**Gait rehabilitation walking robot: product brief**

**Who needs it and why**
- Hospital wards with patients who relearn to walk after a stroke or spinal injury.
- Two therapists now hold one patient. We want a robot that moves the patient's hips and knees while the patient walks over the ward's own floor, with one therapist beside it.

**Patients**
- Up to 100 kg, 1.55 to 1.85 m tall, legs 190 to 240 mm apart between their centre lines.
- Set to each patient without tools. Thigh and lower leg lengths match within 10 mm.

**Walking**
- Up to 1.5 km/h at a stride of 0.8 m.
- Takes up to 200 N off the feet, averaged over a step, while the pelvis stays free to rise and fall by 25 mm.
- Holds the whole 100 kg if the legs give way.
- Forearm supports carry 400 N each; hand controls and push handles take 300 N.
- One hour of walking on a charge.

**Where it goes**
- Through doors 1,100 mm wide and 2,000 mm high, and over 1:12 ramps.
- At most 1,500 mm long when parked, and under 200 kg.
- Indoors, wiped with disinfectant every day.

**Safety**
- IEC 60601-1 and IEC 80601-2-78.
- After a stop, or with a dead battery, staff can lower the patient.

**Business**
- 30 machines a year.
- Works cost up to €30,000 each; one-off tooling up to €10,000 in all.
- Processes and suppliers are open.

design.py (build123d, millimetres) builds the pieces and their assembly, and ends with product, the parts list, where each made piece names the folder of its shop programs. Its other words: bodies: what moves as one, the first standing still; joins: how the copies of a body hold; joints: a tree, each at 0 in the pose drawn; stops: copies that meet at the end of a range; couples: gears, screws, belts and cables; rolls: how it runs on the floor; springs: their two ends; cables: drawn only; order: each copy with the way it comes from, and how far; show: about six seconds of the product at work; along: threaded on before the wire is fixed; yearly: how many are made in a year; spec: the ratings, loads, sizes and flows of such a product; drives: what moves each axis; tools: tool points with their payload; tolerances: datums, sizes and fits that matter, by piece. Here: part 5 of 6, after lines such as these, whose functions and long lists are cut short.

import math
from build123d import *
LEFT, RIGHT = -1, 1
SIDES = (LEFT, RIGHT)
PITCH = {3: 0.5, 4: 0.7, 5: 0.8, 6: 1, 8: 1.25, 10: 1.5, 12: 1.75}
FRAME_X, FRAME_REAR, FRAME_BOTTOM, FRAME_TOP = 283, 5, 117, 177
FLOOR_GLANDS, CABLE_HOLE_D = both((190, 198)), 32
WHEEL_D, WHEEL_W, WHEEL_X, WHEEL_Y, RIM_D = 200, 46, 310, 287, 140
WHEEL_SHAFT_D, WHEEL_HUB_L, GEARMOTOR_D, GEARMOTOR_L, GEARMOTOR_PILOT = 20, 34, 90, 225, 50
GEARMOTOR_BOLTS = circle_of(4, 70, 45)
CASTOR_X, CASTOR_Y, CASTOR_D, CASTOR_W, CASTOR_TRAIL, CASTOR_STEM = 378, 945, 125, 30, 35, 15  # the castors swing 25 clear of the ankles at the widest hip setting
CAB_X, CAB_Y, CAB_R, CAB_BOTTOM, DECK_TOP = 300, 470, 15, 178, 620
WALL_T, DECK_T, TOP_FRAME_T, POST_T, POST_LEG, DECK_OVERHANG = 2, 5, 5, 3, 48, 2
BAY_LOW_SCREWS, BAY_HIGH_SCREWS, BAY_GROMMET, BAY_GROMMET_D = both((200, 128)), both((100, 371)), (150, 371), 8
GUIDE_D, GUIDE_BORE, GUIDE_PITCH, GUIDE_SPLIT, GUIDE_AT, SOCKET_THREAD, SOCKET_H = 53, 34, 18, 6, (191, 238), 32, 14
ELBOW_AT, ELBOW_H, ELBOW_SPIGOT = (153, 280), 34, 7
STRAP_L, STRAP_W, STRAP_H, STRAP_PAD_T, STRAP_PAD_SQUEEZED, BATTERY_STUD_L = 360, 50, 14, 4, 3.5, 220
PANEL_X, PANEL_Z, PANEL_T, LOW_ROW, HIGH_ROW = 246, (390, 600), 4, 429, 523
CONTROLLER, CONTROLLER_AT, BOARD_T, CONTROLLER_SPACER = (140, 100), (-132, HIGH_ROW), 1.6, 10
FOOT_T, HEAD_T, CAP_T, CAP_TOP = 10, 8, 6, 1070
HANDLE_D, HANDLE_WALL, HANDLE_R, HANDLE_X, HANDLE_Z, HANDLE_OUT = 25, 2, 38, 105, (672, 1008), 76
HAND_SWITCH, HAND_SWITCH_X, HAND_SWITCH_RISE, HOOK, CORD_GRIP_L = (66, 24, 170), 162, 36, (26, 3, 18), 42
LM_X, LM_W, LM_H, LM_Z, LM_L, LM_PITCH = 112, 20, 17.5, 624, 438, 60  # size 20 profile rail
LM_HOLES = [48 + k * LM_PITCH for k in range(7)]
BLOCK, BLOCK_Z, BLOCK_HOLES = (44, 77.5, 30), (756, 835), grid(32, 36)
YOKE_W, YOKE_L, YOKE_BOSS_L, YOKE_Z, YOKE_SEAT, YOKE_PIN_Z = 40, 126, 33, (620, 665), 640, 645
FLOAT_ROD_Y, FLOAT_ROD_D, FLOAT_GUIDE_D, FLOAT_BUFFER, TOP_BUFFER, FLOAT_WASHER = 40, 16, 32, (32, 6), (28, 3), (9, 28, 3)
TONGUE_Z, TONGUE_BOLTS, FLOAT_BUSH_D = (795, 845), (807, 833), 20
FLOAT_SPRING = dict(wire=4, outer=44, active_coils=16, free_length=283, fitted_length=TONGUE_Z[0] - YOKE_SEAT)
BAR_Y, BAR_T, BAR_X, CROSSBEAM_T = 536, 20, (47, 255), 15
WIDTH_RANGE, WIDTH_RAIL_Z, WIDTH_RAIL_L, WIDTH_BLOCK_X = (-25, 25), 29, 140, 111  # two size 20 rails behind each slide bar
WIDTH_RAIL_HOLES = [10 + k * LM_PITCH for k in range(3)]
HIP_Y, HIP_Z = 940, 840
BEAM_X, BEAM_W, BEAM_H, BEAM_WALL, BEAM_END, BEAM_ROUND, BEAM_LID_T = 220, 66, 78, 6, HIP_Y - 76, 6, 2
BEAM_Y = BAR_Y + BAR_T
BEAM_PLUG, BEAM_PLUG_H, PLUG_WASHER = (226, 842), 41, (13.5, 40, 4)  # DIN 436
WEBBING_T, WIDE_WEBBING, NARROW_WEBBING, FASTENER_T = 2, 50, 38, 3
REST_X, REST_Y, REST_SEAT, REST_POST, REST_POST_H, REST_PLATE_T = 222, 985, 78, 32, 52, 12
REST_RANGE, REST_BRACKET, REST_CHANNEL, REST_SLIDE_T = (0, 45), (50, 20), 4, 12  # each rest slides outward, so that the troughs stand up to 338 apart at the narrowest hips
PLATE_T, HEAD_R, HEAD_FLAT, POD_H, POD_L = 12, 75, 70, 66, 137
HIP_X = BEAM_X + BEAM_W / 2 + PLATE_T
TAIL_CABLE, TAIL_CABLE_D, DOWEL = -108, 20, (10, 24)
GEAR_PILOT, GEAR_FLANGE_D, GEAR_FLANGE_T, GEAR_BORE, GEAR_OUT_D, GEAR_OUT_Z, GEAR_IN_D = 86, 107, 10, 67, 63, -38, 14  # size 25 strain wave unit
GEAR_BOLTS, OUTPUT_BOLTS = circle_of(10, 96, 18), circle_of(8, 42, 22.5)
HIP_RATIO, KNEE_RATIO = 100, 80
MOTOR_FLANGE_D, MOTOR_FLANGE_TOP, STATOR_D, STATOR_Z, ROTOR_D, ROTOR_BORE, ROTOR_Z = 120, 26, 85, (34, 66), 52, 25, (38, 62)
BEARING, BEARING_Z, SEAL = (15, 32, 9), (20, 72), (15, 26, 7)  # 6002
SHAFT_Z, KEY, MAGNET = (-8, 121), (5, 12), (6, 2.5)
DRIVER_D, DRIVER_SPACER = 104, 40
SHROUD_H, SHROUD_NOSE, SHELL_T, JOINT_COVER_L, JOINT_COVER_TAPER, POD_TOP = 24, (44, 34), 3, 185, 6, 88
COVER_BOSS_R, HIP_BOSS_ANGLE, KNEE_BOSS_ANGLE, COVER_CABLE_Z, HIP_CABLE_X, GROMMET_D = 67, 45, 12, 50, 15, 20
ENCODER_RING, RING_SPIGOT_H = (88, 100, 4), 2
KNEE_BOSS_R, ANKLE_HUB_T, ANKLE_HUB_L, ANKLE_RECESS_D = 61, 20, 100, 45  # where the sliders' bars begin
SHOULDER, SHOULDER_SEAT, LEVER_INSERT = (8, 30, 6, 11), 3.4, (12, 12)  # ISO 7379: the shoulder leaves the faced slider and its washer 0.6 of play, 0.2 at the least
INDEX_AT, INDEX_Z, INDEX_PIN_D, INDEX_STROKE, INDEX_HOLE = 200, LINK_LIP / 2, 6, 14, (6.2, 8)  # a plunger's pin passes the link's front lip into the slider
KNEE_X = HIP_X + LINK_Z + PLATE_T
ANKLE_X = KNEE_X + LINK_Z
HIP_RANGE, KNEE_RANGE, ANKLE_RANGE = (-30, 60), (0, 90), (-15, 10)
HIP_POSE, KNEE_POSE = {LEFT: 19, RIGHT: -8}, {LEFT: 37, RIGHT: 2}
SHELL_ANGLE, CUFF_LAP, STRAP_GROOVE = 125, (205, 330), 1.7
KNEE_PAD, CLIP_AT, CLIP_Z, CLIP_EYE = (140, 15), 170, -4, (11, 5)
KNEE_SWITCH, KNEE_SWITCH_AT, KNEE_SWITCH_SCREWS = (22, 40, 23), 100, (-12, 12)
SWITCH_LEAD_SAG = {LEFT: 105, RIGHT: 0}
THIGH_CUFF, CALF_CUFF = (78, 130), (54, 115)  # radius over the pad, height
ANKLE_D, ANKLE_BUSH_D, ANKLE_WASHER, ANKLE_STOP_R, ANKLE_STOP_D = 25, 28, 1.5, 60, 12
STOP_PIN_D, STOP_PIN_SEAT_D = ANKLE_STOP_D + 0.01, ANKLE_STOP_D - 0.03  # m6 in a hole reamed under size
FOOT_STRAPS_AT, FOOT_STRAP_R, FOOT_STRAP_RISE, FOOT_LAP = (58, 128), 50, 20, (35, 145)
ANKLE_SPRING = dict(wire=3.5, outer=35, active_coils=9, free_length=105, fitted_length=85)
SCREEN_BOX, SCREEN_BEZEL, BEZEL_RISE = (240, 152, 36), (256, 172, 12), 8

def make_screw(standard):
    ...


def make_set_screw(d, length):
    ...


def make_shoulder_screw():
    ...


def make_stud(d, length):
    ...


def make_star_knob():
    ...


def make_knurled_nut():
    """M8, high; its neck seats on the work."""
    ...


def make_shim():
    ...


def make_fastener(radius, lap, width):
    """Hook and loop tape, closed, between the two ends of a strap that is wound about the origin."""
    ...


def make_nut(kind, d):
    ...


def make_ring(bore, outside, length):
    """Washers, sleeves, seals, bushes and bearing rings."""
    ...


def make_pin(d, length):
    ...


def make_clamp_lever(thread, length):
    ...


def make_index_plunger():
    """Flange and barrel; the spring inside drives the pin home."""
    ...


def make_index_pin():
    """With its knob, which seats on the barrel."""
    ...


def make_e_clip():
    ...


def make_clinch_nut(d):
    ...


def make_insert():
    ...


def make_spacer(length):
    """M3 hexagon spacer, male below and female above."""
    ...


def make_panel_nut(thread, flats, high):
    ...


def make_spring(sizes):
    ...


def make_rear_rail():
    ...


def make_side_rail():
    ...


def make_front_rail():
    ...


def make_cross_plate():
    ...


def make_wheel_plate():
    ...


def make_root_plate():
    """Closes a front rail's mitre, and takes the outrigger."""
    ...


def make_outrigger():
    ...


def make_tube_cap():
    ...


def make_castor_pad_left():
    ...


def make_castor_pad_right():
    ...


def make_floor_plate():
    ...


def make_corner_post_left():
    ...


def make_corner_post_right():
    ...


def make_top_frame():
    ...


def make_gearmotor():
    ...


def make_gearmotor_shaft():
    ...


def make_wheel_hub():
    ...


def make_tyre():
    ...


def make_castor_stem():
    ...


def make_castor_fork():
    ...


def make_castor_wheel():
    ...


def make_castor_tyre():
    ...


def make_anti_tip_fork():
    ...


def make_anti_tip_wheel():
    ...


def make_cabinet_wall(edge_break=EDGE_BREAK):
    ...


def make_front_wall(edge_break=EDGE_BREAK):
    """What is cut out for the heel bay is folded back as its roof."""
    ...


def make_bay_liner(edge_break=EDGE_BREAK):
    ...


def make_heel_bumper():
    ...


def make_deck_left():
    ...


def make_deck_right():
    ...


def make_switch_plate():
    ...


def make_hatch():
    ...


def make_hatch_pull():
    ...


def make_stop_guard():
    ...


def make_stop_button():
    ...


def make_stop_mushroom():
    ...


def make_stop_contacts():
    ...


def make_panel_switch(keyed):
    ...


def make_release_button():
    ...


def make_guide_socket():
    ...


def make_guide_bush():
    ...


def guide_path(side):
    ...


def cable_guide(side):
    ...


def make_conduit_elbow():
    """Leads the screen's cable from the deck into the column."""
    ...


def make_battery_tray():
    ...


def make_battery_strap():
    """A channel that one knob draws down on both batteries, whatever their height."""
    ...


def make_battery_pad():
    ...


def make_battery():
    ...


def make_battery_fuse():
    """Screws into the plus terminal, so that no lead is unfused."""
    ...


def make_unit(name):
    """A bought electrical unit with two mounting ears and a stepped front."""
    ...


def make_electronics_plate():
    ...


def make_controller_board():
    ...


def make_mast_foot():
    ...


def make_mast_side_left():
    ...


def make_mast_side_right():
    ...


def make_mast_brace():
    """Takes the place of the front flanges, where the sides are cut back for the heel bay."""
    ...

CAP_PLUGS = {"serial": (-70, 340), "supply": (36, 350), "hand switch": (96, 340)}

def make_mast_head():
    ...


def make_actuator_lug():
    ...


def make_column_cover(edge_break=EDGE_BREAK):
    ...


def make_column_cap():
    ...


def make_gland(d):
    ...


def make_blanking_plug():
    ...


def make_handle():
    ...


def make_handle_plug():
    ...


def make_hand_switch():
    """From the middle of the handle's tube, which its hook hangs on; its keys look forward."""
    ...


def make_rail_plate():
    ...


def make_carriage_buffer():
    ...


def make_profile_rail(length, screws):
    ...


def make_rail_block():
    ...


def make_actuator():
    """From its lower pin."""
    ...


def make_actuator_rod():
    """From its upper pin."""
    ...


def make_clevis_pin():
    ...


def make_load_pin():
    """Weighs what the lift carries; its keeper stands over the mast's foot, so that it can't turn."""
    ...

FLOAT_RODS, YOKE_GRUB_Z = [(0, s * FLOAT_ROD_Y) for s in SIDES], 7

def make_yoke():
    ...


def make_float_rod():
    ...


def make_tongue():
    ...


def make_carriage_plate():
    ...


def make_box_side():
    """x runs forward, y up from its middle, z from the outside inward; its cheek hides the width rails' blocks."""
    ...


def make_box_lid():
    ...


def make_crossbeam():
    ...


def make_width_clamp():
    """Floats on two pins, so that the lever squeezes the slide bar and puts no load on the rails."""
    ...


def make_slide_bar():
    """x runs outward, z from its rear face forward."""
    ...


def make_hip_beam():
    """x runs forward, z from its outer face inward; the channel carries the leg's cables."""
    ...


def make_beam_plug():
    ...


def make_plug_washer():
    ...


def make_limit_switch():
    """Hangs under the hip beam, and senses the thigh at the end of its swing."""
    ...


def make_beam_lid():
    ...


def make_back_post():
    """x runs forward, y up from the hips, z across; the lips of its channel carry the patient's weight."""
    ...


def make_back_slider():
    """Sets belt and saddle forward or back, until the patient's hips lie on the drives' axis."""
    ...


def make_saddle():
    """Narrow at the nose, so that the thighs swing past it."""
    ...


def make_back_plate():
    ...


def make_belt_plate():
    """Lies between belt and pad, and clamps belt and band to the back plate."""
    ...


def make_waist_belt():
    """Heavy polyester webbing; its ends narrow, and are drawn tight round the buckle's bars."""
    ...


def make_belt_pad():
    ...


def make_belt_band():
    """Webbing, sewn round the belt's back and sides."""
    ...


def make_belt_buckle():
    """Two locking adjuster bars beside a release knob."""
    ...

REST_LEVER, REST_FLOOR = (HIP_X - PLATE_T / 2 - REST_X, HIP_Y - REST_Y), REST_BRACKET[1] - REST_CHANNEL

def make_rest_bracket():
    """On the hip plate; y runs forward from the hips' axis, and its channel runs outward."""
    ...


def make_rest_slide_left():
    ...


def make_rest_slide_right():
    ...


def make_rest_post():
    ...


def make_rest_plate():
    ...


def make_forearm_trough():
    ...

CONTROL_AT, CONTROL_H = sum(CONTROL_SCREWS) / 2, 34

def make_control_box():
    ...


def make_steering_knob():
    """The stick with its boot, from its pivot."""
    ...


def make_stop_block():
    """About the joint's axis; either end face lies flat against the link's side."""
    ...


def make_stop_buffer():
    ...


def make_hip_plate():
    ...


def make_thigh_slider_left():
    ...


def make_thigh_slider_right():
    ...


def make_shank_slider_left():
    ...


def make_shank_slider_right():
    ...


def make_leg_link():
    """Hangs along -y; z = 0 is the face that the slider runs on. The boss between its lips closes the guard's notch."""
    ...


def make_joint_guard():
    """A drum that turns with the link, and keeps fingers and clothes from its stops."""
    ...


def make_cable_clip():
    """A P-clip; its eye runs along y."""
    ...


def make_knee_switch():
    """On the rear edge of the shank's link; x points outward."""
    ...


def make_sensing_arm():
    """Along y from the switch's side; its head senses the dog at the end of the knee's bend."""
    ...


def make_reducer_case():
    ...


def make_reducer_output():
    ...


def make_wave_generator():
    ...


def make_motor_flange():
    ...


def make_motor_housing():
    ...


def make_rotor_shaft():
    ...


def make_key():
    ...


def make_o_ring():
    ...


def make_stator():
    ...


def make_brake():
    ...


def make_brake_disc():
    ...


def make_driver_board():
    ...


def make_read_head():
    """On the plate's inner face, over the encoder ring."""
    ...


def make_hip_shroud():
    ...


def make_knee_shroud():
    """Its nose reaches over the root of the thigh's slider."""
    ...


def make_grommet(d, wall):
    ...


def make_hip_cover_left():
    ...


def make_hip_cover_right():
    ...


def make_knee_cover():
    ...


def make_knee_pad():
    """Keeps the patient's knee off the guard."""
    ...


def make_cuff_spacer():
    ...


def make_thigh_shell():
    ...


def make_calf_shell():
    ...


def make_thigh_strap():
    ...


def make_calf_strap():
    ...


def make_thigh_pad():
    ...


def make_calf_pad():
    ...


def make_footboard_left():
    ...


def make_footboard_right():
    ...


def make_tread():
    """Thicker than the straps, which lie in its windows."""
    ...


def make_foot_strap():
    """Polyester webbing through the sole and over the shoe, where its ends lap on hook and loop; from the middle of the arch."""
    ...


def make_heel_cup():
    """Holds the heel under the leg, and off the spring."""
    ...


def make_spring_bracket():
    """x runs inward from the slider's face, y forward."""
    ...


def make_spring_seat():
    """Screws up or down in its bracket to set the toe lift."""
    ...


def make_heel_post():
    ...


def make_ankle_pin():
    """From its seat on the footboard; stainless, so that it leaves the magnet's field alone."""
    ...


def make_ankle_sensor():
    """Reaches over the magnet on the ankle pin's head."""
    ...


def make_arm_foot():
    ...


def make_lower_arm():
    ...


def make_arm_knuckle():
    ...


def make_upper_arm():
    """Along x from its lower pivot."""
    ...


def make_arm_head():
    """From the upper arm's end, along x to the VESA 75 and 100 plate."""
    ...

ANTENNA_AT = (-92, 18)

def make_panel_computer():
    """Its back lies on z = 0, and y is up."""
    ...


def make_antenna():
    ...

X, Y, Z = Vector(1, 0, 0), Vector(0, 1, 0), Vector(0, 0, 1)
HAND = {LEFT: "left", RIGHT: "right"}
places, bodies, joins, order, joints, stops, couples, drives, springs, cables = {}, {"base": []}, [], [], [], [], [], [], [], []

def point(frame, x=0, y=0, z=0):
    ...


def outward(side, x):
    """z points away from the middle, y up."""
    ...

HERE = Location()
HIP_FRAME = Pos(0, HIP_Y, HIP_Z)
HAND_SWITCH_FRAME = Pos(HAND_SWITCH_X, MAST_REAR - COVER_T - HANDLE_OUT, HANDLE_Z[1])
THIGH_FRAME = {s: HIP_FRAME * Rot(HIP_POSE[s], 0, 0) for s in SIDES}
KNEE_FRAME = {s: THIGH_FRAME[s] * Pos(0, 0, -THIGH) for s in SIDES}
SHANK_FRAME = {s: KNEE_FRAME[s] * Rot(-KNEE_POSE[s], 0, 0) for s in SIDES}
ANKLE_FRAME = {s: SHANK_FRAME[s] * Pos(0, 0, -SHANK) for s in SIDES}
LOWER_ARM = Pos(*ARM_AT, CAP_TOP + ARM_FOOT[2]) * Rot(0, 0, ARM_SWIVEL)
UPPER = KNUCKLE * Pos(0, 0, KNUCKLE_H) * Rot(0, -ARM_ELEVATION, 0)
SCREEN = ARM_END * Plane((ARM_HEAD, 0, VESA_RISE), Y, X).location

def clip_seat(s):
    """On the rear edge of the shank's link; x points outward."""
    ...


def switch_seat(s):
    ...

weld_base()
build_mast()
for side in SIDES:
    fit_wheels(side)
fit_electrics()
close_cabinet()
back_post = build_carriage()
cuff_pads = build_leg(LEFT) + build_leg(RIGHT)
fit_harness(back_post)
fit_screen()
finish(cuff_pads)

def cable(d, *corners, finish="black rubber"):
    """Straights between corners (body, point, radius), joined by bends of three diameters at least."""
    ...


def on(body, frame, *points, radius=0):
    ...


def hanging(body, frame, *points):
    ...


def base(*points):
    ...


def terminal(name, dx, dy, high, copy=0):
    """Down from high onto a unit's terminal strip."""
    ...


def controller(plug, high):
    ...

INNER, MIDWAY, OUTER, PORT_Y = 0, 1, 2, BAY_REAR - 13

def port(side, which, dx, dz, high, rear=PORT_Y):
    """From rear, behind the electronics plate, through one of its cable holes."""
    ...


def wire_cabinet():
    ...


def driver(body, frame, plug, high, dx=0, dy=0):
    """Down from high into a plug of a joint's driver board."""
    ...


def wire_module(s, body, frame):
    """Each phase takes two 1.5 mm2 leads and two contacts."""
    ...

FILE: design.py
def wire_leg(s):
    """Through the cable guide and the hip beam to the hip, and from there to the knee and the ankle, in loops that serve the longest leg."""
    hand = HAND[s]
    pelvis, thigh, knee, shank, ankle = (f"{hand} {part}" for part in ("hip beam", "thigh", "lower thigh", "shank", "lower shank"))
    hip, joint_of_knee = HIP_FRAME * outward(s, HIP_X), KNEE_FRAME[s] * outward(s, KNEE_X)
    front, rear = ("supply", "onward")[::s]
    wire_module(s, pelvis, hip)
    wire_module(s, knee, joint_of_knee)

    def harness(dx, dz, high):
        """From the electronics plate's front up to the hip beam; dx and dz keep the cables side by side."""
        arch = Edge.make_spline(guide_path(s), tangents=[-Y, -Z])
        x = s * GUIDE_AT[0] + dx
        loop = base((x, PORT_Y, 320 + 2 * dz), (x, GUIDE_AT[1] - dz, 320 + 2 * dz))
        inside = [arch @ (k / 12) + X * dx + (arch % (k / 12)).cross(X).normalized() * dz for k in range(12, 0, -1)]
        return port(s, MIDWAY, -dx, dz, high)[::-1] + loop + hanging(pelvis, HERE, (x, GUIDE_AT[1] - dz, 450), *inside, (s * BEAM_X + dx, BAR_Y - 20, HIP_Z + dz), (s * BEAM_X + dx, BEAM_Y + 60, HIP_Z + dz))

    def into_hip(dy, out, high):
        x = s * TAIL_CABLE
        return on(pelvis, hip, (x, dy, BEAM_X - HIP_X - 12), (x, dy, 42), (-s * out, 3 - 2 * dy, 72), (-s * out, 3 - 2 * dy, high))

    cable(9.5, *terminal("Bus bar", -s * 32, 6, 76)[::-1], *harness(0, -3, 76), *into_hip(-3, 60, 172), *driver(pelvis, hip, front, 172))
    cable(4, *controller(f"{hand} leg", 70 if s == LEFT else 28)[::-1], *harness(0, 4.5, 70 if s == LEFT else 28), *into_hip(4.5, 56, 158), *driver(pelvis, hip, "bus in", 158))
    plug, stem, high = (s * BEAM_PLUG[0], BEAM_PLUG[1]), HIP_Z - BEAM_H / 2 + 8, 82 if s == LEFT else 46
    cable(3.5, *controller(f"{hand} limits", high)[::-1], *harness(-s * 7, 2.5, high), *on(pelvis, HERE, (s * (BEAM_X - 7), 700, HIP_Z + 2.5), (s * (BEAM_X - 7), 790, stem + 13), (plug[0], plug[1] - 2, stem + 13), (plug[0], plug[1] - 2, stem)))

    def to_grommet(body, frame, f, v, x, dz):
        """Round the motor to a grommet at x; f and v say on which side, and whether at the top or the bottom."""
        z = COVER_CABLE_Z + dz
        return on(body, frame, (f * 46, v * 40, z), (x, v * 54, z), (x, v * 98, z))

    def way_out(body, frame, plug, f, v, x, high, dz=0):
        return driver(body, frame, plug, high)[::-1] + on(body, frame, (f * 58, v * 14, high), (f * 59, v * 14, 100 + dz)) + to_grommet(body, frame, f, v, x, dz)

    for d, dz, high, start, end in ((9.5, 2, 166, rear, rear), (4, -5, 152, "bus out", "bus in")):
        loop = hanging(thigh, THIGH_FRAME[s], (s * (325 + dz), 120, -150), (s * (322 + dz), 105, -235)) + hanging(knee, KNEE_FRAME[s], (s * (KNEE_X + COVER_CABLE_Z + dz), 0, 128))
        cable(d, *way_out(pelvis, hip, start, s, -1, s * HIP_CABLE_X, high, dz), *loop, *way_out(knee, joint_of_knee, end, s, 1, 0, high, dz)[::-1])
    past_knee = hanging(thigh, THIGH_FRAME[s], (s * 335, -90, -170), (s * 350, -165, -290)) + hanging(knee, KNEE_FRAME[s], (s * 412, -225, 10)) + hanging(shank, SHANK_FRAME[s], (s * 330, -130, -170), (s * 265, -60, -138))
    through_clip = on(shank, clip_seat(s), (CLIP_EYE[0], s * 32, CLIP_EYE[1]), (CLIP_EYE[0], -s * 35, CLIP_EYE[1]))
    sensor = ANKLE_X + ANKLE_HUB_T + 4.5
    to_ankle = on(shank, SHANK_FRAME[s], (s * 245, -115, -205), (s * 250, -100, -260), radius=30) + on(ankle, ANKLE_FRAME[s], (s * sensor, 0, 78), (s * sensor, 0, 48))
    cable(6.5, *way_out(pelvis, hip, "ankle", -s, -1, -s * HIP_CABLE_X, 163), *past_knee, *through_clip, *to_ankle)
    tail = HIP_Y + TAIL_CABLE + 5.5
    into_pod = on(pelvis, HERE, (plug[0], plug[1] + 2, stem), (plug[0], plug[1] + 2, stem + 8), (s * (BEAM_X - 11), tail, HIP_Z - 9), (s * (BEAM_X - 4), tail, HIP_Z + 2))
    behind = hanging(thigh, THIGH_FRAME[s], (s * 312, -75, -170)) + hanging(knee, KNEE_FRAME[s], (s * 295, -125, 70))
    cable(3, *into_pod, *on(pelvis, hip, (s * (TAIL_CABLE + 5.5), 2, 40), (-s * 62, -14, 45)), *to_grommet(pelvis, hip, -s, -1, -s * HIP_CABLE_X, -5.5), *behind,
          *on(shank, switch_seat(s), (80, -s * SWITCH_LEAD_SAG[s], 130), radius=25), *on(shank, switch_seat(s), (0, 0, 65), (0, 0, KNEE_SWITCH[2])))

    if s == LEFT:
        top, edge, box = HIP_Z + BEAM_H / 2 + PLUG_WASHER[2], s * (REST_X + 29.5), REST_Y + CONTROL_AT - 26
        rest = HIP_Z + REST_SEAT + REST_FLOOR + REST_SLIDE_T + REST_POST_H
        cable(3.5, *controller("steering", 64)[::-1], *harness(-7, 2.5, 64), *on(pelvis, HERE, (s * (BEAM_X + 7), 700, HIP_Z + 2.5), (*plug, HIP_Z + 14), (*plug, top - 10)))
        cable(4, *hanging(pelvis, HERE, (*plug, top + BEAM_PLUG_H), (*plug, top + 76), (s * 262, 850, 945), (s * 292, 885, 920), (s * 292, 1030, 920)),
              *hanging(f"{hand} rest", HERE, (edge, 1060, rest), (edge, 1190, rest), (edge, box, rest - 16), (edge, box, rest + REST_PLATE_T)))


def up_column(name, s, dy):
    """From under the deck through a conduit elbow and the column, and out of a gland in its cap."""
    x, y, gland, level = s * (ELBOW_AT[0] + 4), ELBOW_AT[1] + dy, CAP_PLUGS[name], DECK_TOP + ELBOW_H + 3
    return base((x, y, 560), (x, y, level), (gland[0], y, level), (*gland, 780), (*gland, CAP_TOP + 52))


def wire_hand_switch():
    grip = point(HAND_SWITCH_FRAME, 0, HANDLE_D / 2 + HAND_SWITCH[1] - 3, HAND_SWITCH_RISE - HAND_SWITCH[2] - CORD_GRIP_L)
    inside = controller("hand switch", 52)[::-1] + port(RIGHT, MIDWAY, -8, 6, 52)[::-1] + base((194, PORT_Y, 500)) + up_column("hand switch", RIGHT, 3.5)
    cable(6, *inside, *on("base", HERE, (145, 290, CAP_TOP + 52), (140, 225, 930), (150, 176, 776), grip - Z * 56, grip, radius=25), finish="white rubber")


def wire_screen():
    """Supply on the right and the serial line on the left: through the column, its cap, and along the arm."""
    supply = terminal("Converter", 5, 0, 320)[::-1] + up_column("supply", RIGHT, -3.5)
    serial = controller("screen", 84)[::-1] + port(LEFT, MIDWAY, 0, 10, 84)[::-1] + base((-186, PORT_Y, 500)) + up_column("serial", LEFT, 0)
    for s, d, inside, finish in ((RIGHT, 6, supply, "black rubber"), (LEFT, 4, serial, "grey rubber")):
        arm = base((s * 22, 318, CAP_TOP + 48)) + hanging("lower arm", LOWER_ARM, (-30, s * 4, 50), (18, s * 4, 135), (38, 34 + s * 4, 160))
        under = hanging("upper arm", UPPER, (30, s * 4, -35), (100, s * 4 - 6, -35))
        loop = [(-98, -112, -70), (-145, -72, -22), (-178, -20, 8), (-172, 50, 14), (-140, 50, 14)] if s == RIGHT else [(-94, -110, -76), (-150, -70, -16), (-186, -19, 4), (-190, -54, 15), (-154, -54, 15)]
        cable(d, *inside, *arm, *under, *hanging("screen", SCREEN, *loop), finish=finish)


wire_cabinet()
for side in SIDES:
    wire_leg(side)
wire_hand_switch()
wire_screen()


def copies(name, piece):
    return [frame * piece for frame in places[name]]


if __name__ == "__main__":
    assembly = Compound(children=[
        *copies("Floor plate", make_floor_plate()),  # Floor plate
        *copies("Rear rail", make_rear_rail()),  # Rear rail
        *copies("Side rail", make_side_rail()),  # Side rail
        *copies("Front rail", make_front_rail()),  # Front rail
        *copies("Cross plate", make_cross_plate()),  # Cross plate
        *copies("Wheel plate", make_wheel_plate()),  # Wheel plate
        *copies("Root plate", make_root_plate()),  # Root plate
        *copies("Outrigger", make_outrigger()),  # Outrigger
        *copies("Tube cap", make_tube_cap()),  # Tube cap
        *copies("Castor pad left", make_castor_pad_left()),  # Castor pad left
        *copies("Castor pad right", make_castor_pad_right()),  # Castor pad right
        *copies("Wall nut", make_clinch_nut(6)),  # Wall nut
        *copies("Corner post left", make_corner_post_left()),  # Corner post left
        *copies("Corner post right", make_corner_post_right()),  # Corner post right
        *copies("Top frame", make_top_frame()),  # Top frame
        *copies("Wheel gearmotor", make_gearmotor()),  # Wheel gearmotor
        *copies("Gearmotor shaft", make_gearmotor_shaft()),  # Gearmotor shaft
        *copies("Gearmotor screw", make_screw("ISO4762 M8x20")),  # Gearmotor screw
        *copies("Wheel hub", make_wheel_hub()),  # Wheel hub
        *copies("Tyre", make_tyre()),  # Tyre
        *copies("Hub washer", make_ring(8.4, 28, 3)),  # Hub washer
        *copies("Hub screw, thread lock", make_screw("ISO4762 M8x20")),  # Hub screw, thread lock
        *copies("Castor stem", make_castor_stem()),  # Castor stem
        *copies("Castor fork", make_castor_fork()),  # Castor fork
        *copies("Castor wheel", make_castor_wheel()),  # Castor wheel
        *copies("Castor tyre", make_castor_tyre()),  # Castor tyre
        *copies("Anti-tip fork", make_anti_tip_fork()),  # Anti-tip fork
        *copies("Anti-tip wheel", make_anti_tip_wheel()),  # Anti-tip wheel
        *copies("Anti-tip screw", make_screw("ISO4762 M8x20")),  # Anti-tip screw
        *copies("Anti-tip nut", make_nut("ISO7040", 8)),  # Anti-tip nut
        *copies("Mast foot", make_mast_foot()),  # Mast foot
        *copies("Actuator lug", make_actuator_lug()),  # Actuator lug
        *copies("Mast side left", make_mast_side_left()),  # Mast side left
        *copies("Mast side right", make_mast_side_right()),  # Mast side right
        *copies("Mast brace", make_mast_brace()),  # Mast brace
        *copies("Mast head", make_mast_head()),  # Mast head
        *copies("Mast bolt", make_screw("ISO4762 M10x30")),  # Mast bolt
        *copies("Mast nut", make_nut("ISO7040", 10)),  # Mast nut
        *copies("Lift actuator", make_actuator()),  # Lift actuator
        *copies("Actuator rod", make_actuator_rod()),  # Actuator rod
        *copies("Load pin", make_load_pin()),  # Load pin
        *copies("Clevis pin", make_clevis_pin()),  # Clevis pin
        *copies("Pin clip", make_e_clip()),  # Pin clip
        *copies("Yoke", make_yoke()),  # Yoke
        *copies("Yoke set screw", make_set_screw(6, 10)),  # Yoke set screw
        *copies("Float rod", make_float_rod()),  # Float rod
        *copies("Float buffer", make_ring(FLOAT_ROD_D, *FLOAT_BUFFER)),  # Float buffer
        *copies("Float spring", make_spring(FLOAT_SPRING)),  # Float spring
        *copies("Tongue", make_tongue()),  # Tongue
        *copies("Float bush", make_ring(FLOAT_ROD_D + 0.03, FLOAT_BUSH_D + 0.03, TONGUE_Z[1] - TONGUE_Z[0])),  # Float bush
        *copies("Top buffer", make_ring(FLOAT_ROD_D, *TOP_BUFFER)),  # Top buffer
        *copies("Float washer", make_ring(*FLOAT_WASHER)),  # Float washer
        *copies("Float screw, thread lock", make_screw("ISO4762 M8x16")),  # Float screw, thread lock
        *copies("Battery tray", make_battery_tray()),  # Battery tray
        *copies("Tray screw, thread lock", make_screw("ISO4762 M4x8")),  # Tray screw, thread lock
        *copies("Battery stud", make_stud(8, BATTERY_STUD_L)),  # Battery stud
        *copies("Stud nut", make_nut("ISO7040", 8)),  # Stud nut
        *copies("Electronics plate", make_electronics_plate()),  # Electronics plate
        *copies("Floor gland", make_gland(16)),  # Floor gland
        *copies("Plate grommet", make_grommet(CABLE_HOLE_D, PANEL_T)),  # Plate grommet
        *copies("Panel screw, thread lock", make_screw("ISO4762 M4x8")),  # Panel screw, thread lock
        *copies("Controller spacer", make_spacer(CONTROLLER_SPACER)),  # Controller spacer
        *copies("Controller board", make_controller_board()),  # Controller board
        *copies("Board screw", make_screw("ISO4762 M3x6")),  # Board screw
        *copies("Safety relay", make_unit("Safety relay")),  # Safety relay
        *copies("Contactor", make_unit("Contactor")),  # Contactor
        *copies("Main fuse", make_unit("Main fuse")),  # Main fuse
        *copies("Bus bar", make_unit("Bus bar")),  # Bus bar
        *copies("Precharge relay", make_unit("Precharge relay")),  # Precharge relay
        *copies("Wheel drive", make_unit("Wheel drive")),  # Wheel drive
        *copies("Converter", make_unit("Converter")),  # Converter
        *copies("Lift driver", make_unit("Lift driver")),  # Lift driver
        *copies("Reserve battery", make_unit("Reserve battery")),  # Reserve battery
        *copies("Unit screw, thread lock", make_screw("ISO4762 M4x8")),  # Unit screw, thread lock
        *copies("Cabinet wall", make_cabinet_wall()),  # Cabinet wall
        *copies("Wall shim", make_shim()),  # Wall shim
        *copies("Wall screw", make_screw("ISO7380 M6x16")),  # Wall screw
        *copies("Side screw", make_screw("ISO7380 M4x10")),  # Side screw
        *copies("Clinch nut", make_clinch_nut(4)),  # Clinch nut
        *copies("Bay liner", make_bay_liner()),  # Bay liner
        *copies("Bay grommet", make_grommet(BAY_GROMMET_D, WALL_T)),  # Bay grommet
        *copies("Heel bumper", make_heel_bumper()),  # Heel bumper
        *copies("Bay screw", make_screw("ISO7380 M4x8")),  # Bay screw
        *copies("Column cover", make_column_cover()),  # Column cover
        *copies("Column screw", make_screw("ISO7380 M4x6")),  # Column screw
        *copies("Deck left", make_deck_left()),  # Deck left
        *copies("Deck right", make_deck_right()),  # Deck right
        *copies("Deck screw", make_screw("ISO10642 M5x12")),  # Deck screw
        *copies("Guide socket", make_guide_socket()),  # Guide socket
        *copies("Guide bush", make_guide_bush()),  # Guide bush
        *copies("Conduit elbow", make_conduit_elbow()),  # Conduit elbow
        *copies("Socket nut", make_panel_nut(SOCKET_THREAD, 41, 7)),  # Socket nut
        *copies("Switch plate", make_switch_plate()),  # Switch plate
        *copies("Stop guard", make_stop_guard()),  # Stop guard
        *copies("Stop button", make_stop_button()),  # Stop button
        *copies("Stop mushroom", make_stop_mushroom()),  # Stop mushroom
        *copies("Stop contacts", make_stop_contacts()),  # Stop contacts
        *copies("Power button", make_panel_switch(False)),  # Power button
        *copies("Key switch", make_panel_switch(True)),  # Key switch
        *copies("Release button", make_release_button()),  # Release button
        *copies("Switch nut", make_panel_nut(19, 22, 3)),  # Switch nut
        *copies("Switch plate screw", make_screw("ISO10642 M5x12")),  # Switch plate screw
        *copies("Handle", make_handle()),  # Handle
        *copies("Handle plug", make_handle_plug()),  # Handle plug
        *copies("Handle screw, thread lock", make_screw("ISO4762 M8x25")),  # Handle screw, thread lock
        *copies("Hand switch", make_hand_switch()),  # Hand switch
        *copies("Rail plate", make_rail_plate()),  # Rail plate
        *copies("Carriage buffer", make_carriage_buffer()),  # Carriage buffer
        *copies("Rail plate screw", make_screw("ISO4762 M8x20")),  # Rail plate screw
        *copies("Rail plate nut", make_nut("ISO4032", 8)),  # Rail plate nut
        *copies("Profile rail", make_profile_rail(LM_L, LM_HOLES)),  # Profile rail
        *copies("Rail screw", make_screw("ISO4762 M5x20")),  # Rail screw
        *copies("Rail block", make_rail_block()),  # Rail block
        *copies("Carriage plate", make_carriage_plate()),  # Carriage plate
        *copies("Block screw", make_screw("ISO4762 M5x20")),  # Block screw
        *copies("Tongue screw", make_screw("ISO4762 M8x30")),  # Tongue screw
        *copies("Box side", make_box_side()),  # Box side
        *copies("Box side screw", make_screw("ISO10642 M5x20")),  # Box side screw
        *copies("Crossbeam", make_crossbeam()),  # Crossbeam
        *copies("Clamp pin", make_pin(6, 24)),  # Clamp pin
        *copies("Width block", make_rail_block()),  # Width block
        *copies("Width clamp", make_width_clamp()),  # Width clamp
        *copies("Back post", make_back_post()),  # Back post
        *copies("Lever insert", make_ring(8, *LEVER_INSERT)),  # Lever insert
        *copies("Back post screw", make_screw("ISO4762 M10x40")),  # Back post screw
        *copies("Crossbeam screw", make_screw("ISO4762 M8x35")),  # Crossbeam screw
        *copies("Box lid", make_box_lid()),  # Box lid
        *copies("Lid screw", make_screw("ISO10642 M4x12")),  # Lid screw
        *copies("Hip beam", make_hip_beam()),  # Hip beam
        *copies("Slide bar", make_slide_bar()),  # Slide bar
        *copies("Width rail", make_profile_rail(WIDTH_RAIL_L, WIDTH_RAIL_HOLES)),  # Width rail
        *copies("Beam screw", make_screw("ISO4762 M8x35")),  # Beam screw
        *copies("Beam lid", make_beam_lid()),  # Beam lid
        *copies("Beam lid screw", make_screw("ISO7380 M4x8")),  # Beam lid screw
        *copies("Gland", make_gland(12)),  # Gland
        *copies("Blanking plug", make_blanking_plug()),  # Blanking plug
        *copies("Plug washer", make_plug_washer()),  # Plug washer
        *copies("Steering plug", make_beam_plug()),  # Steering plug
        *copies("Hip limit switch", make_limit_switch()),  # Hip limit switch
        *copies("Width washer", make_ring(8.4, 24, 2)),  # Width washer
        *copies("Width lever", make_clamp_lever(8, 40)),  # Width lever
        *copies("Hip dowel", make_pin(*DOWEL)),  # Hip dowel
        *copies("Hip plate", make_hip_plate()),  # Hip plate
        *copies("Hip plate screw", make_screw("ISO4762 M8x30")),  # Hip plate screw
        *copies("Hip reducer", make_reducer_case()),  # Hip reducer
        *copies("Hip reducer output", make_reducer_output()),  # Hip reducer output
        *copies("Hip wave generator", make_wave_generator()),  # Hip wave generator
        *copies("Knee reducer", make_reducer_case()),  # Knee reducer
        *copies("Knee reducer output", make_reducer_output()),  # Knee reducer output
        *copies("Knee wave generator", make_wave_generator()),  # Knee wave generator
        *copies("Motor flange", make_motor_flange()),  # Motor flange
        *copies("Flange O-ring", make_o_ring()),  # Flange O-ring
        *copies("Shaft seal", make_ring(SEAL[0] - 0.2, SEAL[1] + 0.2, SEAL[2])),  # Shaft seal
        *copies("Bearing outer ring", make_ring(21, BEARING[1], BEARING[2])),  # Bearing outer ring
        *copies("Bearing inner ring", make_ring(BEARING[0], 20.4, BEARING[2])),  # Bearing inner ring
        *copies("Rotor shaft", make_rotor_shaft()),  # Rotor shaft
        *copies("Shaft key", make_key()),  # Shaft key
        *copies("Shaft washer", make_ring(4.3, 18, 2)),  # Shaft washer
        *copies("Shaft screw, thread lock", make_screw("ISO4762 M4x10")),  # Shaft screw, thread lock
        *copies("Reducer screw", make_screw("ISO4762 M5x30")),  # Reducer screw
        *copies("Hip motor rotor", make_ring(ROTOR_BORE, ROTOR_D, ROTOR_Z[1] - ROTOR_Z[0])),  # Hip motor rotor
        *copies("Knee motor rotor", make_ring(ROTOR_BORE, ROTOR_D, ROTOR_Z[1] - ROTOR_Z[0])),  # Knee motor rotor
        *copies("Wave washer", make_ring(26.8, 31.6, 1)),  # Wave washer
        *copies("Motor housing", make_motor_housing()),  # Motor housing
        *copies("Hip motor stator", make_stator()),  # Hip motor stator
        *copies("Knee motor stator", make_stator()),  # Knee motor stator
        *copies("Housing screw", make_screw("ISO4762 M4x16")),  # Housing screw
        *copies("Brake", make_brake()),  # Brake
        *copies("Brake disc", make_brake_disc()),  # Brake disc
        *copies("Brake screw", make_screw("ISO4762 M3x35")),  # Brake screw
        *copies("Encoder magnet", make_pin(*MAGNET)),  # Encoder magnet
        *copies("Driver spacer", make_spacer(DRIVER_SPACER)),  # Driver spacer
        *copies("Driver board", make_driver_board()),  # Driver board
        *copies("Encoder read head", make_read_head()),  # Encoder read head
        *copies("Read head screw", make_screw("ISO4762 M3x16")),  # Read head screw
        *copies("Stop block", make_stop_block()),  # Stop block
        *copies("Stop screw", make_screw("ISO4762 M8x25")),  # Stop screw
        *copies("Stop buffer", make_stop_buffer()),  # Stop buffer
        *copies("Hip shroud", make_hip_shroud()),  # Hip shroud
        *copies("Knee shroud", make_knee_shroud()),  # Knee shroud
        *copies("Hip cover left", make_hip_cover_left()),  # Hip cover left
        *copies("Hip cover right", make_hip_cover_right()),  # Hip cover right
        *copies("Grommet", make_grommet(GROMMET_D, SHELL_T)),  # Grommet
        *copies("Knee cover", make_knee_cover()),  # Knee cover
        *copies("Cover insert", make_insert()),  # Cover insert
        *copies("Cover screw", make_screw("ISO4762 M4x45")),  # Cover screw
        *copies("Leg link", make_leg_link()),  # Leg link
        *copies("Encoder ring", make_ring(*ENCODER_RING)),  # Encoder ring
        *copies("Cuff spacer", make_cuff_spacer()),  # Cuff spacer
        *copies("Knee pad", make_knee_pad()),  # Knee pad
        *copies("Thigh shell", make_thigh_shell()),  # Thigh shell
        *copies("Calf shell", make_calf_shell()),  # Calf shell
        *copies("Cuff screw", make_screw("ISO10642 M5x40")),  # Cuff screw
        *copies("Link screw, thread lock", make_screw("ISO4762 M8x20")),  # Link screw, thread lock
        *copies("Joint guard", make_joint_guard()),  # Joint guard
        *copies("Guard screw", make_screw("ISO10642 M4x12")),  # Guard screw
        *copies("Cable clip", make_cable_clip()),  # Cable clip
        *copies("Clip screw, thread lock", make_screw("ISO7380 M4x8")),  # Clip screw, thread lock
        *copies("Knee limit switch", make_knee_switch()),  # Knee limit switch
        *copies("Sensing arm", make_sensing_arm()),  # Sensing arm
        *copies("Knee switch screw", make_screw("ISO4762 M4x30")),  # Knee switch screw
        *copies("Thigh slider left", make_thigh_slider_left()),  # Thigh slider left
        *copies("Thigh slider right", make_thigh_slider_right()),  # Thigh slider right
        *copies("Knee dog, thread lock", make_screw("ISO4762 M6x8")),  # Knee dog, thread lock
        *copies("Slider washer", make_ring(8.4, 24, 2)),  # Slider washer
        *copies("Slider screw", make_shoulder_screw()),  # Slider screw
        *copies("Link lever", make_clamp_lever(8, 40)),  # Link lever
        *copies("Index plunger", make_index_plunger()),  # Index plunger
        *copies("Index pin", make_index_pin()),  # Index pin
        *copies("Plunger screw, thread lock", make_screw("ISO4762 M4x12")),  # Plunger screw, thread lock
        *copies("Shank slider left", make_shank_slider_left()),  # Shank slider left
        *copies("Shank slider right", make_shank_slider_right()),  # Shank slider right
        *copies("Ankle bush", make_ring(ANKLE_D + 0.02, ANKLE_BUSH_D + 0.05, PLATE_T)),  # Ankle bush
        *copies("Ankle stop pin", make_pin(STOP_PIN_D, 22)),  # Ankle stop pin
        *copies("Spring bracket", make_spring_bracket()),  # Spring bracket
        *copies("Spring bracket screw", make_screw("ISO4762 M6x25")),  # Spring bracket screw
        *copies("Spring seat", make_spring_seat()),  # Spring seat
        *copies("Seat nut", make_knurled_nut()),  # Seat nut
        *copies("Ankle washer", make_ring(ANKLE_D + 1, 44, ANKLE_WASHER)),  # Ankle washer
        *copies("Footboard left", make_footboard_left()),  # Footboard left
        *copies("Footboard right", make_footboard_right()),  # Footboard right
        *copies("Ankle pin", make_ankle_pin()),  # Ankle pin
        *copies("Ankle screw washer", make_ring(10.5, 20, 2)),  # Ankle screw washer
        *copies("Ankle screw, thread lock", make_screw("ISO7380 M10x20")),  # Ankle screw, thread lock
        *copies("Heel post", make_heel_post()),  # Heel post
        *copies("Heel post screw", make_screw("ISO10642 M6x20")),  # Heel post screw
        *copies("Ankle spring", make_spring(ANKLE_SPRING)),  # Ankle spring
        *copies("Heel cup", make_heel_cup()),  # Heel cup
        *copies("Heel cup screw", make_screw("ISO10642 M4x16")),  # Heel cup screw
        *copies("Tread", make_tread()),  # Tread
        *copies("Foot strap", make_foot_strap()),  # Foot strap
        *copies("Foot fastener", make_fastener(FOOT_STRAP_R, FOOT_LAP, NARROW_WEBBING)),  # Foot fastener
        *copies("Ankle sensor", make_ankle_sensor()),  # Ankle sensor
        *copies("Sensor screw", make_screw("ISO4762 M3x12")),  # Sensor screw
        *copies("Rest bracket", make_rest_bracket()),  # Rest bracket
        *copies("Rest slide left", make_rest_slide_left()),  # Rest slide left
        *copies("Rest slide right", make_rest_slide_right()),  # Rest slide right
        *copies("Rest lever", make_clamp_lever(8, 25)),  # Rest lever
        *copies("Rest post", make_rest_post()),  # Rest post
        *copies("Rest post screw", make_screw("ISO10642 M6x25")),  # Rest post screw
        *copies("Rest plate", make_rest_plate()),  # Rest plate
        *copies("Rest plate screw", make_screw("ISO10642 M6x25")),  # Rest plate screw
        *copies("Rest bracket screw", make_screw("ISO4762 M6x20")),  # Rest bracket screw
        *copies("Forearm trough", make_forearm_trough()),  # Forearm trough
        *copies("Trough screw", make_screw("ISO7380 M6x20")),  # Trough screw
        *copies("Steering control", make_control_box()),  # Steering control
        *copies("Steering knob", make_steering_knob()),  # Steering knob
        *copies("Cable guide left", cable_guide(LEFT)),  # Cable guide left
        *copies("Cable guide right", cable_guide(RIGHT)),  # Cable guide right
        *copies("Column cap", make_column_cap()),  # Column cap
        *copies("Arm foot", make_arm_foot()),  # Arm foot
        *copies("Lower arm", make_lower_arm()),  # Lower arm
        *copies("Arm knuckle", make_arm_knuckle()),  # Arm knuckle
        *copies("Upper arm", make_upper_arm()),  # Upper arm
        *copies("Arm head", make_arm_head()),  # Arm head
        *copies("Arm screw", make_screw("ISO4762 M6x12")),  # Arm screw

        *copies("Cap screw", make_screw("ISO7380 M5x16")),  # Cap screw
        *copies("Panel computer", make_panel_computer()),  # Panel computer
        *copies("Screen screw, thread lock", make_screw("ISO7380 M4x8")),  # Screen screw, thread lock
        *copies("Antenna", make_antenna()),  # Antenna
        *copies("Thigh strap", make_thigh_strap()),  # Thigh strap
        *copies("Thigh fastener", make_fastener(THIGH_CUFF[0], CUFF_LAP, WIDE_WEBBING)),  # Thigh fastener
        *copies("Thigh pad", make_thigh_pad()),  # Thigh pad
        *copies("Calf strap", make_calf_strap()),  # Calf strap
        *copies("Calf fastener", make_fastener(CALF_CUFF[0], CUFF_LAP, WIDE_WEBBING)),  # Calf fastener
        *copies("Calf pad", make_calf_pad()),  # Calf pad
        *copies("Back slider", make_back_slider()),  # Back slider
        *copies("Back lever", make_clamp_lever(8, 30)),  # Back lever
        *copies("Saddle", make_saddle()),  # Saddle
        *copies("Saddle screw, thread lock", make_screw("ISO10642 M5x30")),  # Saddle screw, thread lock
        *copies("Back plate", make_back_plate()),  # Back plate
        *copies("Back plate screw", make_screw("ISO10642 M8x30")),  # Back plate screw
        *copies("Waist belt", make_waist_belt()),  # Waist belt
        *copies("Belt band", make_belt_band()),  # Belt band
        *copies("Belt buckle", make_belt_buckle()),  # Belt buckle
        *copies("Belt pad", make_belt_pad()),  # Belt pad
        *copies("Belt plate", make_belt_plate()),  # Belt plate
        *copies("Belt screw, thread lock", make_screw("ISO7380 M5x20")),  # Belt screw, thread lock
        *copies("Battery", make_battery()),  # Battery
        *copies("Battery fuse", make_battery_fuse()),  # Battery fuse
        *copies("Battery strap", make_battery_strap()),  # Battery strap
        *copies("Battery pad", make_battery_pad()),  # Battery pad
        *copies("Battery knob", make_star_knob()),  # Battery knob
        *copies("Hatch", make_hatch()),  # Hatch
        *copies("Hatch pull", make_hatch_pull()),  # Hatch pull
        *copies("Pull screw", make_screw("ISO4762 M5x12")),  # Pull screw
        *copies("Hatch screw", make_screw("ISO7380 M4x10")),  # Hatch screw
        *copies("Front wall", make_front_wall()),  # Front wall
        *copies("Charge socket", make_panel_switch(False)),  # Charge socket
    ])


def made(folder, material, finish, **words):
    return {"folder": folder, "material": material, "finish": finish, **words}


def bought(name, finish, grams, **words):
    return {"bought": name, "finish": finish, "grams": grams, **words}


def female(d, points, z0, z1, pitch=None):
    return [{"male": False, "d": d, "pitch": pitch or PITCH[d], "from": [x, y, z0], "to": [x, y, z1]} for x, y in points]


def male(d, z0, z1, pitch=None):
    return [{"male": True, "d": d, "pitch": pitch or PITCH[d], "from": [0, 0, z0], "to": [0, 0, z1]}]


AL, SHEET_AL, STEEL, MAST_STEEL, MIDDLE = "aluminium 6061-T6", "aluminium 5052-H32", "mild steel S235", "structural steel S355", [(0, 0)]
BLACK, WHITE, SLATE, BRIGHT, BLACK_AL, CLOTH = "#1c1c1e paint", "#f2f2f0 paint", "#4d545c paint", "aluminium", "#202022 anodised aluminium", "black fabric"
GEARMOTOR = "brushless gear motor 24 V 200 W, 50:1, with encoder, 1 N m brake and release lever"
DRIVE_WHEEL, CASTOR, ANTI_TIP = "drive wheel 200 x 46, keyed bore 20", "swivel castor 125, M12 stem", "anti-tip wheel 50 with side bracket"
ACTUATOR = "self-locking linear actuator 24 V 100 W, 3000 N, stroke 250, with safety nut, hand lowering, potentiometer and limit switches"
PROFILE_RAIL, STOP_BUTTON = f"profile rail size 20 x {LM_L} with two blocks", "emergency stop button 22 mm, latching"
WIDTH_RAIL = f"profile rail size 20 x {WIDTH_RAIL_L} with one block"
HIP_REDUCER, KNEE_REDUCER = (f"strain wave reducer size 25, {ratio}:1, with crossed roller output bearing" for ratio in (HIP_RATIO, KNEE_RATIO))
HIP_MOTOR, KNEE_MOTOR = (f"frameless brushless motor 85 x 24, 24 V {rating}" for rating in ("300 W, 1.5 N m, winding of 0.1 Nm/A", "400 W, 0.9 N m, winding of 0.05 Nm/A"))
BRAKE = "spring-applied brake 24 V 7 W, 2 N m"
STEERING, MONITOR_ARM = "two-axis Hall joystick 5 V, spring-centred", "gas spring monitor arm with friction joints, VESA 75 and 100"
CABLE_GUIDE = "ribbed flexible cable guide 53 mm"
KNEE_LIMIT = "inductive limit switch 12 V, normally closed, for steel only, range 3 mm, with sensing arm"
INDEX_PLUNGER = f"spring index plunger with flange and pull knob, no rest position, hardened pin {INDEX_PIN_D} x {INDEX_STROKE}"
ANTENNA_SOCKET = {"male": False, "d": 6, "pitch": 0.7, "from": [ANTENNA_AT[0], SCREEN_BOX[1] / 2, ANTENNA_AT[1]], "to": [ANTENNA_AT[0], SCREEN_BOX[1] / 2 - 8, ANTENNA_AT[1]]}

GAIT = [(14, 2, -5), (12, 12, 0), (4, 11, 7), (-8, 2, 10), (-15, 2, 10), (-10, 40, 10), (14, 53, 10), (21, 35, 10)]  # hip, knee and ankle from heel strike on
STRIDE, WALKING_LIFT, WALKING_FLOAT, PELVIS_BOB = 800, 20, -22, (-2, -1, 3, -1)


def gait(k):
    """The k-th eighth of a stride, in which the standing foot keeps its place; the right leg runs half a stride behind."""
    move = {"roll": STRIDE * k // len(GAIT), "lift": WALKING_LIFT, "float": WALKING_FLOAT + PELVIS_BOB[(k - 1) % 4]}
    for s, (hip, knee, ankle) in zip(SIDES, (GAIT[(k - 1) % 8], GAIT[(k + 3) % 8])):
        move.update({f"{HAND[s]} hip": hip - HIP_POSE[s], f"{HAND[s]} knee": knee - KNEE_POSE[s], f"{HAND[s]} ankle": ankle - ANKLE_RANGE[1]})
    return {"move": move, "seconds": 0.35, "steady": True}


PATIENT_N, LEAN_N, PULL_N = 1000, 400, 300


product = {
    "name": "Gait rehabilitation walking robot",
    "yearly": 30,
    "pieces": {
        "Floor plate": made("floor_plate", STEEL, BLACK),
        "Rear rail": made("rear_rail", STEEL, BLACK),
        "Side rail": made("side_rail", STEEL, BLACK),
        "Front rail": made("front_rail", STEEL, BLACK),
        "Cross plate": made("cross_plate", STEEL, BLACK),
        "Wheel plate": made("wheel_plate", STEEL, BLACK),
        "Root plate": made("root_plate", STEEL, BLACK),
        "Outrigger": made("outrigger", STEEL, BLACK),
        "Tube cap": made("tube_cap", STEEL, BLACK),
        "Castor pad left": made("castor_pad_left", STEEL, BLACK),
        "Castor pad right": made("castor_pad_right", STEEL, BLACK),
        "Wall nut": {"bought": "CLINCH M6"},
        "Corner post left": made("corner_post_left", STEEL, BLACK),
        "Corner post right": made("corner_post_right", STEEL, BLACK),
        "Top frame": made("top_frame", STEEL, BLACK),
        "Wheel gearmotor": bought(GEARMOTOR, BLACK, 4600, material="aluminium", threads=female(8, GEARMOTOR_BOLTS, 0, -16)),
        "Gearmotor shaft": bought(GEARMOTOR, "steel", 400, material="steel", threads=female(8, MIDDLE, WHEEL_X - FRAME_X + WHEEL_HUB_L - 1, WHEEL_X - FRAME_X + 12)),
        "Gearmotor screw": {"bought": "ISO4762 M8x20"},
        "Wheel hub": bought(DRIVE_WHEEL, "#6d6c6e paint", 600, material="aluminium"),
        "Tyre": bought(DRIVE_WHEEL, "#8a897f rubber", 650, material="rubber"),
        "Hub washer": bought("thick washer 8.4 x 28 x 3", "zinc steel", 13, material="steel"),
        "Hub screw, thread lock": {"bought": "ISO4762 M8x20"},
        "Castor stem": bought(CASTOR, "zinc steel", 120, material="steel", threads=male(12, 0, CASTOR_STEM)),
        "Castor fork": bought(CASTOR, BLACK, 330, material="aluminium"),
        "Castor wheel": bought(CASTOR, "dark grey plastic", 150, material="PA6"),
        "Castor tyre": bought(CASTOR, "#7d776c rubber", 150, material="rubber"),
        "Anti-tip fork": bought(ANTI_TIP, BLACK, 260, material="steel"),
        "Anti-tip wheel": bought(ANTI_TIP, "dark grey plastic", 70, material="PA6"),
        "Anti-tip screw": {"bought": "ISO4762 M8x20"},
        "Anti-tip nut": {"bought": "ISO7040 M8"},
        "Mast foot": made("mast_foot", STEEL, "zinc steel"),
        "Actuator lug": made("actuator_lug", STEEL, "zinc steel"),
        "Mast side left": made("mast_side_left", MAST_STEEL, "zinc steel"),
        "Mast side right": made("mast_side_right", MAST_STEEL, "zinc steel"),
        "Mast brace": made("mast_brace", MAST_STEEL, "zinc steel"),
        "Mast head": made("mast_head", STEEL, "zinc steel"),
        "Mast bolt": {"bought": "ISO4762 M10x30"},
        "Mast nut": {"bought": "ISO7040 M10"},
        "Lift actuator": bought(ACTUATOR, "grey plastic", 2300, material="aluminium"),
        "Actuator rod": bought(ACTUATOR, "stainless steel", 500, material="steel"),
        "Load pin": bought("load pin 10 x 40, 5 kN, with 5 V amplifier", "stainless steel", 75, material="steel"),
        "Clevis pin": made("clevis_pin", "steel C45", "blackened steel"),
        "Pin clip": {"bought": "DIN6799 8"},
        "Yoke": made("yoke", AL, BRIGHT, threads=female(10, FLOAT_RODS, YOKE_SEAT - YOKE_Z[0], 0)),
        "Yoke set screw": {"bought": "ISO4026 M6x10"},
        "Float rod": made("float_rod", "steel C45", "blackened steel", threads=male(10, -3, -18)),
        "Float buffer": bought("polyurethane buffer ring 16 x 32 x 6, 90 Shore A", "dark grey rubber", 4, material="TPU"),
        "Float spring": made("float_spring", "spring steel", "zinc steel"),
        "Tongue": made("tongue", AL, BRIGHT),
        "Float bush": bought("sintered bronze bush 16 x 20 x 50", "bronze", 38, material="sintered bronze"),
        "Top buffer": bought("polyurethane buffer ring 16 x 28 x 3, 90 Shore A", "dark grey rubber", 2, material="TPU"),
        "Float washer": bought("ISO 7094 washer 9 x 28 x 3", "zinc steel", 13, material="steel"),
        "Float screw, thread lock": {"bought": "ISO4762 M8x16"},
        "Battery tray": made("battery_tray", "steel DC01", BLACK),
        "Tray screw, thread lock": {"bought": "ISO4762 M4x8"},
        "Battery stud": {"bought": f"ROD M8x{BATTERY_STUD_L}"},
        "Stud nut": {"bought": "ISO7040 M8"},
        "Electronics plate": made("electronics_plate", SHEET_AL, BRIGHT),
        "Floor gland": {"bought": "GLAND M16", "finish": "black plastic"},
        "Plate grommet": bought("rubber grommet 28 x 32 for a 4 mm wall", "black rubber", 3, material="rubber"),
        "Panel screw, thread lock": {"bought": "ISO4762 M4x8"},
        "Controller spacer": bought("hexagon spacer M3 x 10, male and female", "brass", 2, material="brass", threads=male(3, 0, -6) + female(3, MIDDLE, CONTROLLER_SPACER, CONTROLLER_SPACER - 7)),
        "Controller board": made("controller_board", "FR4", "green"),
        "Board screw": {"bought": "ISO4762 M3x6"},
        "Safety relay": bought("two-channel safety relay 24 V 2 W, cross-fault detection, monitored manual reset, with signal contacts", "yellow plastic", 220, material="PA6"),
        "Contactor": bought("DC contactor 24 V 100 A with coil diode and mirror contact", "black plastic", 350, material="PA6"),
        "Main fuse": bought("fuse block with 80 A bolt-down fuse and blade fuses of 10 A, 10 A and 5 A", "black plastic", 90, material="PA6"),
        "Bus bar": bought("two-pole distribution block 125 A with branch fuses", "grey plastic", 200, material="PA6"),
        "Precharge relay": bought("precharge relay 24 V with 4.7 ohm 25 W resistor and 0.5 s timer", "black plastic", 90, material="PA6"),
        "Wheel drive": bought("dual brushless motor driver 24 V 2 x 30 A, CAN, brake outputs with release input", BLACK_AL, 450, material="aluminium"),
        "Converter": bought("DC-DC converter 24 V to 12 V 60 W", BRIGHT, 200, material="aluminium"),
        "Lift driver": bought("H-bridge motor driver 24 V 10 A, with separately fed emergency lowering relay", "black plastic", 150, material="PA6"),
        "Reserve battery": bought("reserve battery 24 V 2 Ah, NiMH, with charger, changeover diodes and ready signal", "black plastic", 700, material="PA6"),
        "Unit screw, thread lock": {"bought": "ISO4762 M4x8"},
        "Cabinet wall": made("cabinet_wall", SHEET_AL, WHITE),
        "Wall shim": bought("slotted shim 33 x 22 x 2, from a set of 0.5 to 3", "zinc steel", 9, material="steel"),
        "Wall screw": {"bought": "ISO7380 M6x16", "finish": "stainless steel"},
        "Side screw": {"bought": "ISO7380 M4x10", "finish": WHITE},
        "Clinch nut": {"bought": "CLINCH M4"},
        "Bay liner": made("bay_liner", SHEET_AL, WHITE),
        "Bay grommet": bought("rubber grommet 4 x 8 for a 2 mm wall", "black rubber", 1, material="rubber"),
        "Heel bumper": bought("self-adhesive four-wire safety bumper pad 24 V, 460 x 218 x 10, trips at 50 N", "black rubber", 600, material="rubber"),
        "Bay screw": {"bought": "ISO7380 M4x8", "finish": "stainless steel"},
        "Column cover": made("column_cover", SHEET_AL, WHITE),
        "Column screw": {"bought": "ISO7380 M4x6", "finish": "stainless steel"},
        "Deck left": made("deck_left", SHEET_AL, WHITE),
        "Deck right": made("deck_right", SHEET_AL, WHITE),
        "Deck screw": {"bought": "ISO10642 M5x12", "finish": "blackened steel"},
        "Guide socket": bought("conduit fitting M32 x 1.5 with clamp collar", "black plastic", 25, material="PA6", threads=male(SOCKET_THREAD, 0, -14, 1.5)),
        "Guide bush": bought("snap-in glide bush for 53 mm cable guide", "black plastic", 12, material="acetal (POM)"),
        "Conduit elbow": bought("conduit elbow M32 x 1.5", "black plastic", 40, material="PA6", threads=male(SOCKET_THREAD, 0, -14, 1.5)),
        "Socket nut": bought("locknut M32 x 1.5", "black plastic", 6, material="PA6", threads=female(SOCKET_THREAD, MIDDLE, 0, 7, 1.5)),
        "Switch plate": made("switch_plate", SHEET_AL, "#b4b4b4 aluminium"),
        "Stop guard": bought("guard collar for 22 mm stop button", "#f2b705 plastic", 45, material="PA6"),
        "Stop button": bought(STOP_BUTTON, "black plastic", 25, material="PA6", threads=male(22, -4, -24, 1)),
        "Stop mushroom": bought(STOP_BUTTON, "#c0281e plastic", 20, material="PA6"),
        "Stop contacts": bought("contact block 2 NC 24 V 6 A with M22 mounting collar", "black plastic", 35, material="PA6", threads=female(22, MIDDLE, 0, -18, 1)),
        "Power button": bought("19 mm lit push button 24 V 3 A", "#7fe0a0 plastic", 20, material="brass", threads=male(19, 0, -18, 1)),
        "Key switch": bought("19 mm two-pole key switch 24 V 5 A", "blackened steel", 30, material="brass", threads=male(19, 0, -18, 1)),
        "Release button": bought("19 mm momentary palm button 24 V 5 A, cap 46", "#e0a010 plastic", 30, material="brass", threads=male(19, 0, -18, 1)),
        "Switch nut": bought("panel nut M19 x 1", "zinc steel", 3, material="brass", threads=female(19, MIDDLE, 0, 3, 1)),
        "Switch plate screw": {"bought": "ISO10642 M5x12", "finish": "stainless steel"},
        "Handle": made("handle", STEEL, BLACK),
        "Handle plug": made("handle_plug", STEEL, BLACK),
        "Handle screw, thread lock": {"bought": "ISO4762 M8x25"},
        "Hand switch": bought("four-key hand switch 24 V 2 A, hold to run, with tube clip", "white plastic", 190, material="ABS"),
        "Rail plate": made("rail_plate", AL, BRIGHT),
        "Carriage buffer": bought("self-adhesive polyurethane buffer 24 x 15 x 10, 90 Shore A", "dark grey rubber", 4, material="TPU"),
        "Rail plate screw": {"bought": "ISO4762 M8x20"},
        "Rail plate nut": {"bought": "ISO4032 M8"},
        "Profile rail": bought(PROFILE_RAIL, "steel", 970, material="steel"),
        "Rail screw": {"bought": "ISO4762 M5x20"},
        "Rail block": bought(PROFILE_RAIL, "steel", 300, material="steel", threads=female(5, BLOCK_HOLES, BLOCK[2], BLOCK[2] - 7)),
        "Carriage plate": made("carriage_plate", AL, BRIGHT),
        "Block screw": {"bought": "ISO4762 M5x20"},
        "Tongue screw": {"bought": "ISO4762 M8x30"},
        "Box side": made("box_side", AL, BRIGHT),
        "Box side screw": {"bought": "ISO10642 M5x20", "finish": "stainless steel"},
        "Crossbeam": made("crossbeam", AL, BRIGHT),
        "Clamp pin": {"bought": "ISO2338 6x24"},
        "Width block": bought(WIDTH_RAIL, "steel", 300, material="steel", threads=female(5, BLOCK_HOLES, BLOCK[2], BLOCK[2] - 7)),
        "Width clamp": made("width_clamp", STEEL, "zinc steel"),
        "Back post": made("back_post", AL, BLACK_AL),
        "Lever insert": bought("key-locked steel thread insert M8 in M12 x 1.5, 12 long", "steel", 5, material="steel", threads=male(LEVER_INSERT[0], 0, LEVER_INSERT[1], 1.5) + female(8, MIDDLE, 0, LEVER_INSERT[1])),
        "Back post screw": {"bought": "ISO4762 M10x40"},
        "Crossbeam screw": {"bought": "ISO4762 M8x35"},
        "Box lid": made("box_lid", SHEET_AL, BRIGHT),
        "Lid screw": {"bought": "ISO10642 M4x12", "finish": "stainless steel"},
        "Hip beam": made("hip_beam", AL, BLACK_AL),
        "Slide bar": made("slide_bar", AL, BLACK_AL),
        "Width rail": bought(WIDTH_RAIL, "steel", 310, material="steel"),
        "Beam screw": {"bought": "ISO4762 M8x35", "finish": "stainless steel"},
        "Beam lid": made("beam_lid", SHEET_AL, BLACK_AL),
        "Beam lid screw": {"bought": "ISO7380 M4x8", "finish": "blackened steel"},
        "Gland": {"bought": "GLAND M12", "finish": "grey plastic"},
        "Blanking plug": bought("blanking plug M12 x 1.5", "black plastic", 2, material="PA6", threads=male(12, 0, -6, 1.5)),
        "Plug washer": bought("DIN 436 square washer 13.5 x 40 x 4", "zinc steel", 46, material="steel"),
        "Steering plug": bought("M12 panel socket with keyed plug, 4 poles", "grey plastic", 25, material="PA6", threads=male(12, 0, -10, 1.5)),
        "Hip limit switch": bought("inductive limit switch 12 V, normally closed, for all metals, flush, range 8 mm, M12 stem", "stainless steel", 40, material="brass", threads=male(12, 0, -8, 1.5)),
        "Width washer": bought("ISO 7093 washer 8.4 x 24 x 2", "zinc steel", 6, material="steel"),
        "Width lever": bought("adjustable clamp lever M8 x 40", BLACK, 90, material="zinc", threads=male(8, 0, -40)),
        "Hip dowel": {"bought": "ISO2338 10x24"},
        "Hip plate": made("hip_plate", AL, BLACK_AL),
        "Hip plate screw": {"bought": "ISO4762 M8x30"},
        "Hip reducer": bought(HIP_REDUCER, "blackened steel", 800, material="steel"),
        "Hip reducer output": bought(HIP_REDUCER, "steel", 520, material="steel", threads=female(8, OUTPUT_BOLTS, GEAR_OUT_Z, GEAR_OUT_Z + 15)),
        "Hip wave generator": bought(HIP_REDUCER, "steel", 180, material="steel"),
        "Knee reducer": bought(KNEE_REDUCER, "blackened steel", 800, material="steel"),
        "Knee reducer output": bought(KNEE_REDUCER, "steel", 520, material="steel", threads=female(8, OUTPUT_BOLTS, GEAR_OUT_Z, GEAR_OUT_Z + 15)),
        "Knee wave generator": bought(KNEE_REDUCER, "steel", 180, material="steel"),
        "Motor flange": made("motor_flange", AL, BRIGHT),
        "Flange O-ring": {"bought": "ORING 64.3x1.5", "material": "rubber NBR"},
